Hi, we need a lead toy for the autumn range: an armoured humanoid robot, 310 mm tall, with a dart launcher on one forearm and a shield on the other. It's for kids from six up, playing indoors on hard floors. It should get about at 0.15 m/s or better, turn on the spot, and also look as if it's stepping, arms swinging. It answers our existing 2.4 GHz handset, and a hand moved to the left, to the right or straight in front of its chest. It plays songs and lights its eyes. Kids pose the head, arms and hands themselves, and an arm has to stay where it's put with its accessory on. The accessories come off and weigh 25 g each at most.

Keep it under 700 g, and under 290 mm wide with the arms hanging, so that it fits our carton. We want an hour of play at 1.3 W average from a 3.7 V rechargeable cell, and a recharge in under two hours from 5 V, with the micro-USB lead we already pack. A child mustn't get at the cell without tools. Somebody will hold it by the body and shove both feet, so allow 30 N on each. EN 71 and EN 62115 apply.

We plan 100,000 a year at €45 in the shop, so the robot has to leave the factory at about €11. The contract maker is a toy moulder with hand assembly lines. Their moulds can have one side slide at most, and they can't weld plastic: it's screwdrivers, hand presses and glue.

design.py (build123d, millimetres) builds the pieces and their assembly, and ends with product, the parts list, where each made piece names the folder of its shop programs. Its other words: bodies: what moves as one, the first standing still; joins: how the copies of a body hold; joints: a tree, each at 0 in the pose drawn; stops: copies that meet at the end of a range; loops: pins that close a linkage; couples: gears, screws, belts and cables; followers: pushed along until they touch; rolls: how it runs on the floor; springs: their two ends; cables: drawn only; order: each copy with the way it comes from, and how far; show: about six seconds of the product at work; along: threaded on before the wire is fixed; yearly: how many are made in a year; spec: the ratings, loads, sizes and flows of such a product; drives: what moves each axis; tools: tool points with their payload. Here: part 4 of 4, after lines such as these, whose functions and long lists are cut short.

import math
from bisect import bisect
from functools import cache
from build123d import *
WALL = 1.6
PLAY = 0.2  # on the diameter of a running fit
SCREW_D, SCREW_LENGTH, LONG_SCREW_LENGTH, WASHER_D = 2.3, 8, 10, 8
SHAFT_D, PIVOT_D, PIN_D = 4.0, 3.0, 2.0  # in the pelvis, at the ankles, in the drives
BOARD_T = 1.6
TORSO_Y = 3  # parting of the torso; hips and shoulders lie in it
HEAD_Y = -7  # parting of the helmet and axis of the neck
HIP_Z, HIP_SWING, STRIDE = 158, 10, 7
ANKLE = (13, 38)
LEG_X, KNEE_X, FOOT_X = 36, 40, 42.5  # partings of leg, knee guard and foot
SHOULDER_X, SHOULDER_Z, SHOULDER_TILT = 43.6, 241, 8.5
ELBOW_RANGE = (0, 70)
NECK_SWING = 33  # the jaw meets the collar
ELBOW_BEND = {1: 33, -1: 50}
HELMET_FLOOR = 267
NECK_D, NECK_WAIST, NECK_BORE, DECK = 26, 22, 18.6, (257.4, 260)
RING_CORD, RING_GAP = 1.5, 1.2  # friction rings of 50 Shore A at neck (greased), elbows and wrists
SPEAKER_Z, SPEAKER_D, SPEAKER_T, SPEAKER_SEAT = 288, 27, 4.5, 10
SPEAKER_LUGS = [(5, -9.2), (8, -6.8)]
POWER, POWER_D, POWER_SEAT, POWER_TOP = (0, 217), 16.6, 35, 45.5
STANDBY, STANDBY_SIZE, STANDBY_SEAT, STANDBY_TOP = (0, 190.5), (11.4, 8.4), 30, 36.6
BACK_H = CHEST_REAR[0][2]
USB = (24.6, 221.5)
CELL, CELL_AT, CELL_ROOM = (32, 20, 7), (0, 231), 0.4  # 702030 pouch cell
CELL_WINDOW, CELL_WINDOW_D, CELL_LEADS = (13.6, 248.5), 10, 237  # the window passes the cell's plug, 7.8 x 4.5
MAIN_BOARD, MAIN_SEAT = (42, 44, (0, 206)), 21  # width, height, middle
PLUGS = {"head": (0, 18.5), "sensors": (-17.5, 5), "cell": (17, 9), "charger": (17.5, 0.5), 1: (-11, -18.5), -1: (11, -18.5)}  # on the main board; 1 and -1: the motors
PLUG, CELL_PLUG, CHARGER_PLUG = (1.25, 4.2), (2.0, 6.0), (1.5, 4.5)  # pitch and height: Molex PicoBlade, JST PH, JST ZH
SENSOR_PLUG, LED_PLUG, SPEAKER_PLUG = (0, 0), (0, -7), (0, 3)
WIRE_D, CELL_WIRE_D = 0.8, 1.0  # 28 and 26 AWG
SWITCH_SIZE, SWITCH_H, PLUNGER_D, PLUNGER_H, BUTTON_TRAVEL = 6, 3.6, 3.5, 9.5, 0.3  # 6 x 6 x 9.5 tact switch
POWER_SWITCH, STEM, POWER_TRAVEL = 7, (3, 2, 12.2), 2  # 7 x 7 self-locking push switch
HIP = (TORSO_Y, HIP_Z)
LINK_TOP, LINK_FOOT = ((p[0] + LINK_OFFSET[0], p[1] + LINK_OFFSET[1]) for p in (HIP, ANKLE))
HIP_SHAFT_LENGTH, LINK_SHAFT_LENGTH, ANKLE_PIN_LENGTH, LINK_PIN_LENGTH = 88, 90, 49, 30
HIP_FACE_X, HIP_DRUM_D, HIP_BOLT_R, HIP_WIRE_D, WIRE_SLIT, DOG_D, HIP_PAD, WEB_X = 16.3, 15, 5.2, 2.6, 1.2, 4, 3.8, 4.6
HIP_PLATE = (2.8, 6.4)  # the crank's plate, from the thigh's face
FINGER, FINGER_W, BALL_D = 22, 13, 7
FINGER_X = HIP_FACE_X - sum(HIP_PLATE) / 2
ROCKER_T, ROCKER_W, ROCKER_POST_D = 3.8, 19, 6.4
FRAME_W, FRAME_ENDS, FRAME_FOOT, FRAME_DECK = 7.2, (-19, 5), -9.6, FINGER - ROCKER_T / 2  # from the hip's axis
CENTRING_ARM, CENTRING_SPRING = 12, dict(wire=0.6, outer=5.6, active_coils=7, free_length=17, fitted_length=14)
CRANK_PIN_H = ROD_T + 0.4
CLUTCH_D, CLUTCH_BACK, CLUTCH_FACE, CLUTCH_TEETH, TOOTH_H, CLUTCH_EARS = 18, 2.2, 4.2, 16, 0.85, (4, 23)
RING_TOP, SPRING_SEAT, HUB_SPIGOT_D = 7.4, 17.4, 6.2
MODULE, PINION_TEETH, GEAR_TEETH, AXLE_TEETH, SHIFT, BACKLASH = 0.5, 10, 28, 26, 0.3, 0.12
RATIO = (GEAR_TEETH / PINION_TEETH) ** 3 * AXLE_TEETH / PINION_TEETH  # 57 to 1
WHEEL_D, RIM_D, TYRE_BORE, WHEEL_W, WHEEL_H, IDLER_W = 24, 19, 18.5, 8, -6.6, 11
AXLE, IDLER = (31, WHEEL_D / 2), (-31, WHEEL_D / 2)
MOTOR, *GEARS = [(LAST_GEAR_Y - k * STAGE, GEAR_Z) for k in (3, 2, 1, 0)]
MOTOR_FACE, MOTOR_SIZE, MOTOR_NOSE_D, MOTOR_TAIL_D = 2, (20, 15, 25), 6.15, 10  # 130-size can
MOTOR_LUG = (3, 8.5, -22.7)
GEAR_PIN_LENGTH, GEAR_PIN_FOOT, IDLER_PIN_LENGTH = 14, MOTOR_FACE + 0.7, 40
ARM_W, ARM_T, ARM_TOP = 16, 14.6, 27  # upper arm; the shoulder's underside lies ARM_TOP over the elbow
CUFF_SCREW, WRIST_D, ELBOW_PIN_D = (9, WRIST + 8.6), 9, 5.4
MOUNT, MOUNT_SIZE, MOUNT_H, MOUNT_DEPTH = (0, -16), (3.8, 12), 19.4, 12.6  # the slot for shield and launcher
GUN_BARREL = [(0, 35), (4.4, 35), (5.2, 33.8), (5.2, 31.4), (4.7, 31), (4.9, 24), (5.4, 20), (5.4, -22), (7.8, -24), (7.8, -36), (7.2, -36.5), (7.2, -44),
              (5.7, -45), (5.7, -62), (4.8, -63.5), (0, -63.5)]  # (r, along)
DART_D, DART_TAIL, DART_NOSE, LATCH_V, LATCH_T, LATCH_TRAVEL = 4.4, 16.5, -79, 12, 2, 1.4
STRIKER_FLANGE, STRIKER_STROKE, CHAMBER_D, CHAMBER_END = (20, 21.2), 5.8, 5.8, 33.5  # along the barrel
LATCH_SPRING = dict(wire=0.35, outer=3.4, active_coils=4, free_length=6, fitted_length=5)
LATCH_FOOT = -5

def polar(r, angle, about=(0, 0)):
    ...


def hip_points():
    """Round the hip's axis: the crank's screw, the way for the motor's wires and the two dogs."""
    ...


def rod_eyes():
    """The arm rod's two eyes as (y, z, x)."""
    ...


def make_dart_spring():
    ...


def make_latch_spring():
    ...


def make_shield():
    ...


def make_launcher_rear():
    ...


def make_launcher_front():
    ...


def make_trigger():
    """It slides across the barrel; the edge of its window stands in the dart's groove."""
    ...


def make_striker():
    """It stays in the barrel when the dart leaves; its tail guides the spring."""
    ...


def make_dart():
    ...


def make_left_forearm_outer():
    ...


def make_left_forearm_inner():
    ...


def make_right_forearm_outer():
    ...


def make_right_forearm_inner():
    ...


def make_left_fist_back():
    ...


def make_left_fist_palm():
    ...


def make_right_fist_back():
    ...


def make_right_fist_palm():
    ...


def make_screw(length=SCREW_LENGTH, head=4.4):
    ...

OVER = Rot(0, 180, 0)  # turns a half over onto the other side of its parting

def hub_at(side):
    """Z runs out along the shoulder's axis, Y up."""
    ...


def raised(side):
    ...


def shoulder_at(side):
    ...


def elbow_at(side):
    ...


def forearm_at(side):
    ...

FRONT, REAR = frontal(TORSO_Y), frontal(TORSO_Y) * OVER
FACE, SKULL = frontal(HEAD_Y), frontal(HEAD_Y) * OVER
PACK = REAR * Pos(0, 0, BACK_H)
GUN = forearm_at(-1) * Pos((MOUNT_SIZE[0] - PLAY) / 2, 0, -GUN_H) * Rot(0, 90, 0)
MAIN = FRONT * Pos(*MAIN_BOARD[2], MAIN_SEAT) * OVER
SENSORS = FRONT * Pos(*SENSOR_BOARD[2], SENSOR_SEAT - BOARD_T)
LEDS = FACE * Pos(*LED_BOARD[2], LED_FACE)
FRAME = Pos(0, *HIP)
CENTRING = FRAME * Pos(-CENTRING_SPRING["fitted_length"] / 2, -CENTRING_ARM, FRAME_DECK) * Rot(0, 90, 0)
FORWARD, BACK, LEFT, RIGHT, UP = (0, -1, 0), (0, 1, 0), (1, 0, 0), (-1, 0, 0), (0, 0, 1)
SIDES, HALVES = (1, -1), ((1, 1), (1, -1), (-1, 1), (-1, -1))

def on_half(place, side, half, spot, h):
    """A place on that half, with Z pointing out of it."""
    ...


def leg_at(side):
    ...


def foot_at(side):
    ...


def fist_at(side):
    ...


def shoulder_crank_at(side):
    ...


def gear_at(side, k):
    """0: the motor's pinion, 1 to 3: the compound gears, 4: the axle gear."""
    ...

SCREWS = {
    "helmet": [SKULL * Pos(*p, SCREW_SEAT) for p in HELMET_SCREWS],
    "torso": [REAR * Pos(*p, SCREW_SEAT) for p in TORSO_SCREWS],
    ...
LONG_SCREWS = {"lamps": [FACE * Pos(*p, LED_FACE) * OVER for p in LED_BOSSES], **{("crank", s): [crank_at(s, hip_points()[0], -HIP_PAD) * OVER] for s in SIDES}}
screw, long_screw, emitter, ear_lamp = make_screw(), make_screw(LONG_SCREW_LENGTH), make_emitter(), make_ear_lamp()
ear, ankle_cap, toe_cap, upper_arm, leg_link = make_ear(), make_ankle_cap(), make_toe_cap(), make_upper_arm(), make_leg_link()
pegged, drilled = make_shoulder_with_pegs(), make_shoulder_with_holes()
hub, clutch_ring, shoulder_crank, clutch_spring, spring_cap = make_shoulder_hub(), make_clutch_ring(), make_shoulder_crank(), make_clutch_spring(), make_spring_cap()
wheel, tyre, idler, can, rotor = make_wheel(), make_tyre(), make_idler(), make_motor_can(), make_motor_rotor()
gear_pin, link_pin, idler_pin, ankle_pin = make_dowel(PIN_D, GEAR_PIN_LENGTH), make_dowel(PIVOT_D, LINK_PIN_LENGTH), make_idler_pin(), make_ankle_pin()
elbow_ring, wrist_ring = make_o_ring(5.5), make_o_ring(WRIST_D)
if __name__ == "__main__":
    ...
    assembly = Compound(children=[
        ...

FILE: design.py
        *[foot_at(s) * Pos(*AXLE, WHEEL_H) * wheel for s in SIDES],  # Wheel
        *[foot_at(s) * Pos(*AXLE, WHEEL_H + 0.8) * tyre for s in SIDES],  # Tyre
        *[foot_at(s) * Pos(*IDLER, -IDLER_W / 2) * idler for s in SIDES],  # Idler
        *[foot_at(s) * Pos(*IDLER) * idler_pin for s in SIDES],  # Idler pin
        *[hub_at(s) * hub for s in SIDES],  # Shoulder hub
        *[shoulder_crank_at(s) * shoulder_crank for s in SIDES],  # Shoulder crank
        *[raised(s) * hub_at(s) * clutch_ring for s in SIDES],  # Clutch ring
        *[hub_at(s) * Pos(0, 0, RING_TOP) * clutch_spring for s in SIDES],  # Clutch spring
        *[hub_at(s) * Pos(0, 0, SPRING_SEAT) * spring_cap for s in SIDES],  # Spring cap
        *[shoulder_at(s) * pegged for s in SIDES],  # Shoulder with pegs
        *[shoulder_at(s) * OVER * drilled for s in SIDES],  # Shoulder with holes
        *[elbow_at(s) * upper_arm for s in SIDES],  # Upper arm
        *[on_half(forearm_at(s), s, 1, (0, 0), ARM_T / 2 + RING_GAP / 2) * elbow_ring for s in SIDES],  # Elbow ring
        forearm_at(1) * make_left_forearm_outer(),  # Left forearm outer-1
        forearm_at(1) * OVER * make_left_forearm_inner(),  # Left forearm inner-1
        forearm_at(-1) * OVER * make_right_forearm_outer(),  # Right forearm outer-1
        forearm_at(-1) * make_right_forearm_inner(),  # Right forearm inner-1
        *[fist_at(s) * Pos(0, WALL + RING_GAP / 2) * Rot(90, 0, 0) * wrist_ring for s in SIDES],  # Wrist ring
        fist_at(1) * make_left_fist_back(),  # Left fist back-1
        fist_at(1) * OVER * make_left_fist_palm(),  # Left fist palm-1
        fist_at(-1) * OVER * make_right_fist_back(),  # Right fist back-1
        fist_at(-1) * make_right_fist_palm(),  # Right fist palm-1
        forearm_at(1) * Pos(0, 0, MOUNT_H) * make_shield(),  # Shield-1
        GUN * make_launcher_rear(),  # Launcher rear-1
        GUN * OVER * make_launcher_front(),  # Launcher front-1
        GUN * Pos(0, LATCH_V) * Rot(90, 0, 0) * make_trigger(),  # Trigger-1
        GUN * Pos(LATCH_FOOT, LATCH_V) * Rot(0, -90, 0) * make_latch_spring(),  # Latch spring-1
        GUN * Pos(0, STRIKER_FLANGE[1]) * Rot(-90, 0, 0) * make_dart_spring(),  # Dart spring-1
        GUN * make_striker(),  # Striker-1
        GUN * make_dart(),  # Dart-1
        *[place * screw for group in SCREWS.values() for place in group],  # Screw
        *[place * long_screw for group in LONG_SCREWS.values() for place in group],  # Long screw
        FRAME * Pos(0, 0, FRAME_DECK + ROCKER_T + PLAY) * make_screw(SCREW_LENGTH, WASHER_D),  # Washer screw-1
    ])


# ================================================================ the product
HAND = {1: "Left", -1: "Right"}
WHITE, GREY, BLACK, SMOKED, NATURAL = "white plastic", "#a2a5a8 plastic", "black plastic", "#1c2228 plastic", "#ece8d8 plastic"
ACETAL = "acetal (POM)"
MADE = {
    ("ABS", WHITE): ["Torso front", "Torso rear", "Back cover", "Neck", "Helmet front", "Helmet rear", "Shoulder with pegs", "Shoulder with holes", "Gear case", "Gear lid", "Hip frame",
                     *(f"{hand} {limb} {half}" for hand in HAND.values() for limb in ("leg", "foot", "forearm") for half in ("outer", "inner"))],
    ("ABS", GREY): ["Chest plate", "Pelvis badge", "Ankle cap", "Toe cap", "Upper arm",
                    *(f"{hand} {piece}" for hand in HAND.values() for piece in ("thigh plate", "knee guard outer", "knee guard inner", "fist back", "fist palm"))],
    ("ABS", BLACK): ["Sensor bezel", "Power button", "Standby button", "Eye mask", "Shield", "Launcher front", "Launcher rear", "Trigger"],
    ("PC", SMOKED): ["Visor", "Forehead lens", "Ear"],
    (ACETAL, NATURAL): ["Rocker", "Pinion", "Compound gear", "Axle gear", "Wheel", "Shoulder hub", "Shoulder crank", "Clutch ring", "Spring cap", "Striker",
                        *(f"{hand} {piece}" for hand in HAND.values() for piece in ("hip crank", "arm rod"))],
    (ACETAL, WHITE): ["Leg link"], (ACETAL, BLACK): ["Idler"], ("TPE", "black rubber"): ["Tyre"], ("LDPE", BLACK): ["Dart"],
    ("cold-heading steel C10C", "nickel"): ["Idler pin", "Ankle pin"], ("bolt steel 23MnB4", "nickel"): ["Axle", "Hip shaft", "Link shaft"],
    ("stainless steel 304", "stainless steel"): ["Clutch spring", "Centring spring", "Dart spring", "Latch spring"],
    ("FR4", "green plastic"): ["Main board", "LED board"], ("FR4", BLACK): ["Sensor board"],
}
MOTOR_NAME, SWITCH_NAME = "DC motor 130, 3.7 V 1.2 W, 10000 rpm, with knurled shaft and 100 nF capacitor", "tact switch 6 x 6 x 9.5, 12 V 50 mA"
POWER_SWITCH_NAME = "self-locking push switch 7 x 7, push on, push off, 30 V 0.1 A"
BOUGHT = {
    "Screw": {"bought": f"TAPPING {SCREW_D}x{SCREW_LENGTH}"}, "Long screw": {"bought": f"TAPPING {SCREW_D}x{LONG_SCREW_LENGTH}"},
    "Washer screw": {"bought": f"washer-head tapping screw PWA {SCREW_D} x {SCREW_LENGTH}, head {WASHER_D}", "material": "steel", "finish": "zinc steel", "grams": 0.6,
                     "threads": [{"male": True, "d": SCREW_D, "pitch": -1, "from": [0, 0, 0], "to": [0, 0, -SCREW_LENGTH]}]},
    **{name: {"bought": f"ISO2338 {d:g}x{length}"} for name, d, length in (("Gear pin", PIN_D, GEAR_PIN_LENGTH), ("Link pin", PIVOT_D, LINK_PIN_LENGTH))},
    **{name: {"bought": f"ORING {d}x{RING_CORD}"} for name, d in (("Neck ring", NECK_WAIST), ("Elbow ring", 5.5), ("Wrist ring", WRIST_D))},
    "Motor": {"bought": MOTOR_NAME, "material": "steel", "finish": "zinc steel", "grams": 12},
    "Motor rotor": {"bought": MOTOR_NAME, "material": "steel", "finish": "steel", "grams": 5},
    "Tact switch": {"bought": SWITCH_NAME, "material": "PA6", "finish": BLACK, "grams": 0.3},
    "Switch plunger": {"bought": SWITCH_NAME, "material": "PA6", "finish": BLACK, "grams": 0.1},
    "Power switch": {"bought": POWER_SWITCH_NAME, "material": "PA6", "finish": BLACK, "grams": 0.5},
    "Power switch stem": {"bought": POWER_SWITCH_NAME, "material": "acetal (POM)", "finish": WHITE, "grams": 0.1},
    "Emitter": {"bought": "infrared LED 5 mm, 940 nm, beam 40 degrees, 1.3 V 50 mA", "material": "acrylic", "finish": SMOKED, "grams": 0.3},
    "Ear lamp": {"bought": "blue LED 3 mm with formed leads, 3 V 20 mA", "material": "acrylic", "finish": "clear", "grams": 0.15},
    "Cell": {"bought": "high-rate lithium-ion pouch cell 702030, 3.7 V 350 mAh 10 C, with 3 A protection board, 10k thermistor and three-wire lead", "finish": "aluminium", "grams": 10},
    "Cell pad": {"bought": "self-adhesive foam pad 24 x 14 x 1.5", "material": "foam", "finish": "black rubber", "grams": 0.1},
    "Speaker": {"bought": "loudspeaker 27 mm, 8 ohm 0.5 W", "material": "ABS", "finish": BLACK, "grams": 5},
    "Charging socket": {"bought": "micro-USB B socket on carrier, 5 V 1 A", "material": "steel", "finish": "nickel", "grams": 0.7},
}


def at(place, *point):
    return [round(c, 3) for c in (place * Pos(*point)).position]


def way(place, *direction):
    return [round(b - a, 5) for a, b in zip(place.position, (place * Pos(*direction)).position)]


def own(side, piece, count=1):
    """The copies of a piece that belong to one side."""
    return [f"{piece}-{count * (side < 0) + k + 1}" for k in range(count)]


def handed(side, *pieces):
    return [f"{HAND[side]} {piece}-1" for piece in pieces]


def screws(key):
    for name, groups in (("Screw", SCREWS), ("Long screw", LONG_SCREWS)):
        owners = [k for k, group in groups.items() for _ in group]
        if key in groups:
            return [f"{name}-{n + 1}" for n, k in enumerate(owners) if k == key]


def put(copies, source=None, travel=30):
    return {"put": [copies] if isinstance(copies, str) else copies, **({"from": list(source), "travel": travel} if source else {})}


def hinge(name, on, moves, place, **more):
    return {"name": name, "type": "hinge", "on": on, "moves": moves, "at": at(place, 0, 0, 0), "axis": way(place, 0, 0, 1), **more}


bodies = {
    "torso": ["Torso front-1"],
    "head": ["Helmet front-1", "Helmet rear-1", "Visor-1", "Forehead lens-1", "Ear-1", "Ear-2", "Eye mask-1", "LED board-1", "Ear lamp-1", "Ear lamp-2", "Speaker-1", *screws("helmet"), *screws("lamps")],
    "rocker": ["Rocker-1"], "power button": ["Power button-1", "Power switch stem-1"], "standby button": ["Standby button-1", "Switch plunger-1"], "trigger": ["Trigger-1"], "striker": ["Striker-1"], "dart": ["Dart-1"],
}
joins = [["Chest plate-1", "Torso front-1", "glue"], ["Pelvis badge-1", "Torso front-1", "glue"], ["Visor-1", "Helmet front-1", "glue"], ["Forehead lens-1", "Helmet front-1", "glue"],
         ["Speaker-1", "Helmet rear-1", "glue"], ["Cell pad-1", "Cell-1", "glue"], ["Tact switch-1", "Main board-1", "solder"], ["Power switch-1", "Main board-1", "solder"],
         *([f"{lamp_name}-{k}", board, "solder"] for lamp_name, board in (("Emitter", "Sensor board-1"), ("Ear lamp", "LED board-1")) for k in (1, 2)),
         ["Power button-1", "Power switch stem-1", "press"], ["Standby button-1", "Switch plunger-1", "press"], ["Hip shaft-1", "Hip frame-1", "press"], ["Link shaft-1", "Hip frame-1", "press"],
         ["Shield-1", "Left forearm outer-1", "snap"], ["Launcher front-1", "Right forearm outer-1", "snap"]]
joints = [hinge("neck", "torso", "head", Pos(0, HEAD_Y, HELMET_FLOOR), range=[-NECK_SWING, NECK_SWING], holds_by=["Neck ring-1", "Helmet rear-1"]),
          hinge("rocker", "torso", "rocker", FRAME * Pos(0, 0, FINGER)),
          *({"name": name, "type": "slide", "on": "torso", "moves": name, "at": at(FRONT, *p, MAIN_SEAT + PLUNGER_H), "axis": list(BACK), "range": [0, travel]}
            for name, p, travel in (("power button", POWER, POWER_TRAVEL), ("standby button", STANDBY, BUTTON_TRAVEL)))]
stops = [{"joint": "neck", "at": end, "between": ["Helmet front-1", "Torso front-1"]} for end in (-NECK_SWING, NECK_SWING)]
springs = [{"copy": "Centring spring-1", "from": ["torso", at(CENTRING, 0, 0, 0)], "to": ["rocker", at(CENTRING, 0, 0, CENTRING_SPRING["fitted_length"])], "window": True}]
loops, couples, followers, drives, groups, rods = [], [], [], [], [], []
for s in SIDES:
    n = HAND[s].lower()
    outward, inward, gears = (s, 0, 0), (-s, 0, 0), own(s, "Compound gear", 3)
    (hub_name,), (ring_name,), (axle_name,), (rotor_name,), (motor_name,) = (own(s, piece) for piece in ("Shoulder hub", "Clutch ring", "Axle", "Motor rotor", "Motor"))
    caps, shoulders = own(s, "Ankle cap", 2), [*own(s, "Shoulder with pegs"), *own(s, "Shoulder with holes")]
    leg_outer, leg_inner, crank_name, arm_outer, arm_inner = handed(s, "leg outer", "leg inner", "hip crank", "forearm outer", "forearm inner")
    bodies |= {
        f"{n} leg": [leg_outer, leg_inner, crank_name, *handed(s, "thigh plate", "knee guard outer", "knee guard inner"), *caps, *own(s, "Ankle pin"),
                     *(c for key in ("leg", "guard", "crank") for c in screws((key, s)))],
        f"{n} foot": [*handed(s, "foot outer", "foot inner"), *(c for piece in ("Toe cap", "Gear case", "Gear lid", "Motor", "Idler pin", "Link pin") for c in own(s, piece)),
                      *own(s, "Gear pin", 3), *screws(("foot", s)), *screws(("case", s))],
        f"{n} link": own(s, "Leg link"), f"{n} idler": own(s, "Idler"), f"{n} rod": handed(s, "arm rod"), f"{n} clutch": [ring_name],
        f"{n} wheel": [c for piece in ("Wheel", "Tyre", "Axle", "Axle gear") for c in own(s, piece)],
        f"{n} rotor": [rotor_name, *own(s, "Pinion")], **{f"{n} gear {k + 1}": [c] for k, c in enumerate(gears)},
        f"{n} hub": [hub_name, *own(s, "Shoulder crank"), *own(s, "Spring cap"), *own(s, "Clutch spring"), *screws(("hub", s)), *screws(("cap", s))],
        f"{n} arm": [*shoulders, *own(s, "Upper arm")],
        f"{n} forearm": [arm_outer, arm_inner, *own(s, "Elbow ring"), *screws(("forearm", s)),
                         *(["Shield-1"] if s > 0 else ["Launcher front-1", "Launcher rear-1", "Dart spring-1", "Latch spring-1", *screws("launcher")])],
        f"{n} fist": [*handed(s, "fist back", "fist palm"), *own(s, "Wrist ring")],
    }
    joins += [[*handed(s, "thigh plate"), leg_outer, "glue"], [caps[0], leg_outer, "glue"], [caps[1], leg_inner, "glue"], [*own(s, "Toe cap"), *handed(s, "foot outer"), "glue"],
              [*shoulders, "glue"], [*handed(s, "fist back", "fist palm"), "glue"], [*own(s, "Pinion"), rotor_name, "press"], [*own(s, "Axle gear"), axle_name, "press"],
              [*own(s, "Wheel"), axle_name, "press"], [*own(s, "Tyre"), *own(s, "Wheel"), "press"], *([pin, *own(s, "Gear case"), "press"] for pin in own(s, "Gear pin", 3))]
    low, high = ([s * x, y, z] for y, z, x in rod_eyes())
    joints += [
        hinge(f"{n} hip", "torso", f"{n} leg", leg_at(s) * Pos(*HIP, s * (HIP_FACE_X - LEG_X)), range=[-HIP_SWING, HIP_SWING]),
        hinge(f"{n} ankle", f"{n} leg", f"{n} foot", foot_at(s) * Pos(*ANKLE), range=[-HIP_SWING, HIP_SWING]),
        hinge(f"{n} link", "torso", f"{n} link", foot_at(s) * Pos(*LINK_TOP)),
        hinge(f"{n} wheel", f"{n} foot", f"{n} wheel", foot_at(s) * Pos(*AXLE)),
        hinge(f"{n} idler", f"{n} foot", f"{n} idler", foot_at(s) * Pos(*IDLER)),
        hinge(f"{n} rotor", f"{n} foot", f"{n} rotor", gear_at(s, 0)),
        *(hinge(f"{n} gear {k}", f"{n} foot", f"{n} gear {k}", gear_at(s, k)) for k in (1, 2, 3)),
        {"name": f"{n} rod", "type": "ball", "on": f"{n} leg", "moves": f"{n} rod", "at": low, "axis": list(LEFT)},  # at both ends a flared eye rocks on a pin
        hinge(f"{n} shoulder", "torso", f"{n} hub", hub_at(s)),
        hinge(f"{n} arm", f"{n} hub", f"{n} arm", hub_at(s), holds_by=[ring_name, hub_name]),
        {"name": f"{n} clutch", "type": "slide", "on": f"{n} arm", "moves": f"{n} clutch", "at": at(hub_at(s), 0, 0, RING_TOP), "axis": way(hub_at(s), 0, 0, 1), "range": [0, TOOTH_H + 0.1]},
        hinge(f"{n} elbow", f"{n} arm", f"{n} forearm", elbow_at(s) * OVER, range=[end - ELBOW_BEND[s] for end in ELBOW_RANGE], holds_by=[*own(s, "Elbow ring"), *own(s, "Upper arm")]),
        hinge(f"{n} wrist", f"{n} forearm", f"{n} fist", fist_at(s) * Rot(90, 0, 0), holds_by=[*own(s, "Wrist ring"), arm_outer]),
    ]
    stops += [*({"joint": f"{n} hip", "at": end, "between": [leg_inner, *own(s, "Leg link")]} for end in (-HIP_SWING, HIP_SWING)),
              *({"joint": f"{n} elbow", "at": end - ELBOW_BEND[s], "between": [arm_outer, *own(s, "Upper arm")]} for end in ELBOW_RANGE)]
    loops += [{"between": [f"{n} link", f"{n} foot"], "at": at(foot_at(s), *LINK_FOOT, 0), "axis": list(LEFT)},
              {"between": [f"{n} rod", f"{n} hub"], "at": high, "axis": way(hub_at(s), 0, 0, 1), "type": "ball"},
              {"between": ["rocker", f"{n} leg"], "at": [s * FINGER_X, TORSO_Y, HIP_Z + FINGER], "axis": list(UP), "type": "slot", "along": [s * FINGER, 0, -FINGER_X]}]  # the ball moves out and sinks on an arc
    train = [(f"{n} wheel", *own(s, "Axle gear")), *((f"{n} gear {k}", gears[k - 1]) for k in (3, 2, 1)), (f"{n} rotor", *own(s, "Pinion"))]
    couples += [{"follows": b[0], "drive": a[0], "ratio": -teeth / PINION_TEETH, "between": [b[1], a[1]]} for a, b, teeth in zip(train, train[1:], (AXLE_TEETH, *[GEAR_TEETH] * 3))]
    followers += [{"joint": f"{n} clutch", "between": [ring_name, hub_name], "toward": -1}]
    springs += [{"copy": own(s, "Clutch spring")[0], "from": [f"{n} clutch", at(hub_at(s), 0, 0, RING_TOP)], "to": [f"{n} hub", at(hub_at(s), 0, 0, SPRING_SEAT)]}]
    drives += [{"joint": f"{n} wheel", "by": [motor_name, rotor_name], "rated": 0.025, "peak": 0.045, "speed": round(10000 * 6 / RATIO), "brake": False}]  # at 0.28 A, and at the driver's limit
    out, along_axis, rear = way(forearm_at(s), 0, 0, s), way(hub_at(s), 0, 0, 1), way(shoulder_at(s), 0, 0, -1)
    into, back_along = [-c for c in out], [-c for c in along_axis]
    groups += [
        {"group": f"{n} axle", "steps": [put(axle_name), put(own(s, "Axle gear"), LEFT, 20)]},
        {"group": f"{n} wheel", "steps": [put(own(s, "Wheel")), put(own(s, "Tyre"), LEFT, 10)]},
        {"group": f"{n} drive", "steps": [put(own(s, "Gear case")), put([motor_name, rotor_name], RIGHT, 20), put(own(s, "Pinion"), LEFT, 15), put(own(s, "Gear pin", 3), LEFT, 20),
                                          *(put(c, LEFT, 15) for c in gears), put(f"@{n} axle", LEFT, 45), put(own(s, "Gear lid"), LEFT, 15), put(screws(("case", s)), LEFT, 12), put(f"@{n} wheel", RIGHT, 30)]},
        {"group": f"{n} foot", "steps": [put(handed(s, "foot outer")), put(f"@{n} drive", inward, 55), put([*own(s, "Idler pin"), *own(s, "Link pin")], inward, 30),
                                         put([*own(s, "Idler"), *own(s, "Leg link")], inward), put(handed(s, "foot inner"), inward, 35), put(screws(("foot", s)), inward),
                                         put(own(s, "Toe cap"), FORWARD, 10), put(own(s, "Ankle pin"), outward, 55)]},
        {"group": f"{n} leg", "steps": [put(leg_inner), put(f"@{n} foot", outward, 60), put(crank_name, inward, 10), put(screws(("crank", s)), outward, 25), put(leg_outer, outward, 40),
                                        put(screws(("leg", s)), inward), put([caps[0], *handed(s, "thigh plate", "knee guard outer")], outward),
                                        put([caps[1], *handed(s, "knee guard inner")], inward), put(screws(("guard", s)), inward, 25)]},
        {"group": f"{n} fist", "steps": [put(handed(s, "fist back")), put(handed(s, "fist palm"), into, 15), put(own(s, "Wrist ring"), way(fist_at(s), 0, 1, 0), 8)]},
        {"group": f"{n} clutch", "steps": [put(hub_name), put(ring_name, along_axis, 20), put(own(s, "Clutch spring"), along_axis, 20),
                                           put(own(s, "Spring cap"), along_axis, 10), put(screws(("cap", s)), along_axis, 12)]},
        {"group": f"{n} forearm", "steps": [put(arm_outer), put(own(s, "Elbow ring"), into, 20), put(own(s, "Upper arm"), into, 25), put(f"@{n} fist", into, 25),
                                            put(arm_inner, into, 25), put(screws(("forearm", s)), into, 20)]},
        {"group": f"{n} arm", "steps": [put(shoulders[0]), put(f"@{n} clutch", rear, 20), put(f"@{n} forearm", rear, 40), put(shoulders[1], rear, 25),
                                        put(own(s, "Shoulder crank"), back_along, 10), put(screws(("hub", s)), back_along, 10)]},
    ]
    off, drop = polar(CRANK_PIN_H + 0.1, SHOULDER_TILT / 2)  # a rod comes from behind and moves out on to both of its pins
    rods += [{"put": handed(s, "arm rod"), "path": [[-s * off, 0, -drop], [0, 40, 0]]}]
joints += [{"name": "trigger", "type": "slide", "on": "right forearm", "moves": "trigger", "at": at(GUN, 0, LATCH_V, 0), "axis": way(GUN, -1, 0, 0), "range": [0, LATCH_TRAVEL]},
           {"name": "striker", "type": "slide", "on": "right forearm", "moves": "striker", "at": at(GUN, 0, STRIKER_FLANGE[0], 0), "axis": way(GUN, 0, -1, 0), "range": [0, STRIKER_STROKE]},
           {"name": "dart", "type": "slide", "on": "right forearm", "moves": "dart", "at": at(GUN, 0, -55, 0), "axis": way(GUN, 0, -1, 0), "range": [0, DART_TAIL - GUN_BARREL[-1][1]],
            "comes_out": True, "after": {"trigger": LATCH_TRAVEL}}]
springs += [{"copy": "Latch spring-1", "from": ["trigger", at(GUN, LATCH_FOOT, LATCH_V, 0)], "to": ["right forearm", at(GUN, LATCH_FOOT - LATCH_SPRING["fitted_length"], LATCH_V, 0)]},
            {"copy": "Dart spring-1", "from": ["striker", at(GUN, 0, STRIKER_FLANGE[1], 0)], "to": ["right forearm", at(GUN, 0, CHAMBER_END, 0)]}]
followers += [{"joint": "striker", "between": ["Striker-1", "Dart-1"], "toward": 1}]
stops += [{"joint": "striker", "at": STRIKER_STROKE, "between": ["Striker-1", "Launcher front-1"]}]
gun_rear = way(GUN, 0, 0, 1)
order = [
    *groups,
    {"group": "hip frame", "steps": [put("Hip frame-1"), put(["Hip shaft-1", "Link shaft-1"], LEFT, 55), put("Centring spring-1", UP, 8), put("Rocker-1", UP, 10), put("Washer screw-1", UP, 12)]},
    {"group": "legs", "steps": [put("@hip frame"), put("@left leg", LEFT, 45), put("@right leg", RIGHT, 45)]},
    {"group": "main board", "steps": [put("Main board-1"), put(["Power switch-1", "Power switch stem-1"], FORWARD, 5), put(["Tact switch-1", "Switch plunger-1"], FORWARD, 5)]},
    {"group": "sensors", "steps": [put("Sensor board-1"), put(["Emitter-1", "Emitter-2"], FORWARD, 10)]},
    {"group": "lamps", "steps": [put("LED board-1"), put(["Ear lamp-1", "Ear lamp-2"], BACK, 10)]},
    {"group": "face", "steps": [put("Helmet front-1"), put("Visor-1", BACK, 35), put("Forehead lens-1", FORWARD, 10), put("Eye mask-1", BACK, 15), put("@lamps", BACK, 15),
                                put(screws("lamps"), BACK, 20), put(["Ear-1", "Ear-2"], BACK, 10)]},
    {"group": "skull", "steps": [put("Helmet rear-1"), put("Speaker-1", FORWARD, 15)]},
    {"group": "neck", "steps": [put("Neck-1"), put("Neck ring-1", UP, 8)]},
    {"group": "pack", "steps": [put("Back cover-1"), put(["Cell-1", "Charging socket-1"], FORWARD, 15), put("Cell pad-1", FORWARD, 10)]},
    {"group": "back", "steps": [put("Torso rear-1"), put("@pack", BACK, 10), put(screws("pack"), FORWARD, 40)]},
    {"group": "striker", "steps": [put("Striker-1"), put("Dart spring-1", way(GUN, 0, 1, 0), 15)]},
    {"group": "launcher", "steps": [put("Launcher front-1"), put("Trigger-1", gun_rear, 15), put("Latch spring-1", gun_rear, 15), put("@striker", gun_rear, 15),
                                    put("Launcher rear-1", gun_rear, 15), put(screws("launcher"), gun_rear, 15)]},
    put("Torso front-1"), put(["Chest plate-1", "Pelvis badge-1"], FORWARD),
    put(["Sensor bezel-1", "Power button-1", "Standby button-1"], BACK, 50), put("@sensors", BACK, 50), put(screws("sensors"), BACK, 40), put("@main board", BACK, 35), put(screws("main"), BACK),
    put("@legs", BACK, 110), put("@left arm", BACK, 90), put("@right arm", BACK, 90), *rods, put("@neck", BACK, 60), put("@back", BACK, 40), put(screws("torso"), BACK),
    put("@face", FORWARD, 35), put("@skull", BACK, 20), put(screws("helmet"), BACK, 25),
    put("Shield-1", way(forearm_at(1), 0, 0, 1), 20), put("@launcher", way(forearm_at(-1), 0, 0, -1), 20),
    {**put("Dart-1", way(GUN, 0, -1, 0), 85), "aside": {"Trigger-1": way(GUN, -LATCH_TRAVEL, 0, 0)}},
]


def harness(colours, *points, d=WIRE_D):
    """Wires side by side. A point is (body, place, heading, step from one wire to the next)."""
    middle = (len(colours) - 1) / 2
    return [{"d": d, "finish": f"{colour} plastic", "through": [[body, [round(p + (k - middle) * q, 2) for p, q in zip(place, step)], list(heading)] for body, place, heading, step in points]}
            for k, colour in enumerate(colours)]


def plug(name, heading, row, size=PLUG):
    """The mouth of a plug on the main board."""
    return "torso", at(MAIN, *PLUGS[name], BOARD_T + size[1]), heading, [c * size[0] for c in row]


# Supply rails
#   BAT    3.7 V from the cell (3.5 A for good) by three 26 AWG wires and the 2 A JST PH plug J1, then a 1.1 A resettable fuse.
#          Peak 1.37 A: motors 2 x 0.45, speaker 0.39, lamps 0.04, 3V3 0.04; VSW then stays over 2.9 V on a cell at 3.5 V.
#          Mean 0.35 A, which gives the hour of play: motors 2 x 0.12 (gliding on a hard floor), sound 0.05, lamps 0.04, 3V3 0.02
#   VBUS   5 V 0.3 A from the charging socket by the JST ZH plug J2, which fits no motor's socket, to the charger, MCP73833;
#          it reads the cell's thermistor, charges from 0 to 45 C only, and has a timer
#   VSW    BAT behind Q1 and Q2, whose gates only the self-locking power switch works: the button cuts the drives whatever the controller does
#   3V3    40 mA from VSW by an MCP1700: controller, 2.4 GHz receiver, sound memory, gesture sensor
# Loads
#   left and right motor   a bridge each of a DRV8847, which brakes, keeps its own dead time and holds starts, reversals and stalls to 0.45 A
#                          (0.75 W in a jammed motor); the controller reads both shunts; 1 A plugs J5 and J6; a pair through hip crank, leg and instep
#   speaker                transistor Q4, 0.39 A peak; J3; a pair through the neck to the LED board, and a plug of its own there
#   lamps                  transistor Q3, 40 mA; J3; a pair through the neck
#   gesture sensor         two outputs and one input of the controller; J4; five wires
#   standby button         on the main board, on an input of the controller
# The leads between the boards run from pin 1 (red) to pin 1.
# The leads of cell, charging socket and speaker have a loop, so that they are plugged in while their shell is still held off.
# The controller's program is no part of this design
# A bead of hot melt, which isn't drawn, relieves each soldered lead
PAIR, DOWN, SIDEWAYS, STACKED, ABREAST = ("red", "black"), (0, 0, -1), (0.9, 0, 0), (0, 0, 0.9), (1.1, 0, 0)

lugs = [Vector(at(SKULL, u, SPEAKER_Z + v, SPEAKER_SEAT - 3)) for u, v in SPEAKER_LUGS]
cables = [
    *harness(("black", "white", "red"), ("torso", at(PACK, CELL[0] / 2, CELL_LEADS, 6), RIGHT, (0, -1.1, 0)), ("torso", at(PACK, 20, 241, 6), UP, (0, -1.1, 0)),
             ("torso", at(PACK, CELL_WINDOW[0] + 2, CELL_WINDOW[1] - 1, 4.6), (0.7, -0.6, 0.3), (0, 0, 1.1)), ("torso", at(REAR, *CELL_WINDOW, BACK_H - 3), FORWARD, (0, 0, 1.1)),
             ("torso", (-4, 15, 246), LEFT, (0, 0, 1.1)), ("torso", (8, 15, 230), DOWN, ABREAST), ("torso", (8, 13, 212), DOWN, ABREAST), ("torso", (-3, 9, 203), RIGHT, (0, 0, -1.1)),
             ("torso", (-14, 1, 212), (-0.4, -0.8, 0.4), (0, 0, -1.2)), plug("cell", FORWARD, DOWN, CELL_PLUG), d=CELL_WIRE_D),
    *harness(PAIR, ("torso", at(PACK, *USB, 0), FORWARD, (0, 0, 2.6)), ("torso", at(REAR, *USB, BACK_H - 3), FORWARD, (0, 0, 2)), ("torso", (-16, 17, 222), LEFT, STACKED),
             ("torso", (1, 18, 210), DOWN, SIDEWAYS), ("torso", (6, 13, 196), (0.2, -0.8, -0.5), SIDEWAYS), ("torso", (0, 4, 193), RIGHT, STACKED),
             ("torso", (-14, -3, 202), (-0.5, -0.7, 0.5), STACKED), plug("charger", FORWARD, UP, CHARGER_PLUG)),
    *harness(("red", "black", "yellow", "green", "blue"), plug("sensors", BACK, UP), ("torso", (11, -4, 220), (-0.5, 0.1, 0.85), (0, -0.9, 0)),
             ("torso", (7, -11, 235), (-0.4, -0.8, 0.4), (-0.8, 0, -0.4)), ("torso", at(SENSORS, *SENSOR_PLUG, -PLUG[1]), FORWARD, (-PLUG[0], 0, 0))),
    *harness(("red", "black", "white", "grey"), plug("head", BACK, RIGHT), ("torso", (0, -5, 233), UP, (-0.9, 0, 0)), ("torso", (0, -9, 250), UP, (-0.9, 0, 0)),
             ("head", (0, -4, 272), UP, (-0.9, 0, 0)), ("head", at(LEDS, *LED_PLUG, -PLUG[1]), FORWARD, (-PLUG[0], 0, 0))),
    *harness(("white", "grey"), ("head", at(LEDS, *SPEAKER_PLUG, -PLUG[1]), BACK, (PLUG[0], 0, 0)), ("head", (0, -5, 293), UP, SIDEWAYS), ("head", (-5, -6, 299), RIGHT, (0, 0.9, 0)),
             ("head", (-9.5, -6, 291), DOWN, (0, 0.9, 0)), ("head", (-7.5, -7, 283), (0.2, 0, -1), (0, 0.9, 0)), ("head", tuple((lugs[0] + lugs[1]) / 2), BACK, tuple(lugs[1] - lugs[0]))),
]
for s in SIDES:
    leg_body, foot_body, outward, x, hole = f"{HAND[s].lower()} leg", f"{HAND[s].lower()} foot", (s, 0, 0), s * FOOT_X, hip_points()[1]
    cables += harness(PAIR, plug(s, BACK, LEFT), ("torso", (s * 15, -7.5, 187.5), outward, STACKED), ("torso", (s * 19, -10, 181), DOWN, (0, 0.9, 0)),
                      ("torso", (s * 12, -10, 168), (-s * 0.6, 0, -0.8), (0, 0.9, 0)), ("torso", (s * 7.4, -6, 158), (0, 0.3, -0.95), (0, 0.9, 0)),
                      ("torso", (s * 6.8, -1, 152.8), BACK, STACKED), (leg_body, (s * (HIP_FACE_X - HIP_PLATE[1]), *hole), outward, STACKED),
                      (leg_body, (s * (HIP_FACE_X + HIP_PAD), *hole), outward, STACKED), (leg_body, (s * 29, 1, 140), DOWN, (s * 0.9, 0, 0)), (leg_body, (s * 33, -6, 109), DOWN, (s * 0.9, 0, 0)),
                      (leg_body, (s * 36, 2, 66), DOWN, (s * 0.9, 0, 0)), (foot_body, (x, 4.6, 44), DOWN, (s * 0.9, 0, 0)), (foot_body, (x, 4.6, 34), DOWN, (s * 0.9, 0, 0)),
                      (foot_body, (x - 8, 2, 26), (-0.8, -0.6, -0.1), (0, 0.9, 0)),
                      (foot_body, at(foot_at(s), MOTOR[0], MOTOR[1] + MOTOR_LUG[1], MOTOR_FACE + MOTOR_LUG[2]), RIGHT, (0, 2 * MOTOR_LUG[0], 0)))

product = {
    "name": "Gesture-sensing humanoid toy robot", "yearly": 100000,
    "pieces": {**{name: {"folder": name.lower().replace(" ", "_"), "material": material, "finish": finish} for (material, finish), names in MADE.items() for name in names}, **BOUGHT},
    "bodies": bodies, "joins": joins, "joints": joints, "stops": stops, "loops": loops, "couples": couples, "followers": followers, "springs": springs, "drives": drives, "cables": cables, "order": order,
    "rolls": {"along": list(FORWARD), "wheels": [[f"{HAND[s].lower()} {joint}", *own(s, piece)] for s in SIDES for joint, piece in (("wheel", "Tyre"), ("idler", "Idler"))]},
    "tools": [{"on": handed(s, "forearm outer")[0], "at": at(forearm_at(s), *MOUNT, s * MOUNT_H), "payload_kg": 0.025} for s in SIDES],  # the arms carry only shield and launcher
    "show": [{"light": True, "seconds": 0.4}, *({"move": {"left hip": hip, "roll": roll}, "seconds": 0.6} for hip, roll in ((STRIDE, 15), (-STRIDE, 45), (STRIDE, 75), (0, 90))),
             {"move": {"right arm": 2 * 360 / CLUTCH_TEETH, "right elbow": -10, "left arm": -360 / CLUTCH_TEETH, "left elbow": 30, "neck": -25, "left wrist": 60, "right wrist": -60}, "seconds": 1.3},
             {"move": {"roll": 0, "neck": 25}, "seconds": 1.2}, {"move": {"right arm": 0, "right elbow": 0, "left arm": 0, "left elbow": 0, "neck": 0, "left wrist": 0, "right wrist": 0}, "seconds": 1}],
    "spec": {"grams": 570, "volts": 3.7, "watts": 1.3, "run_hours": 1, "size": [None, None, 310]},
}
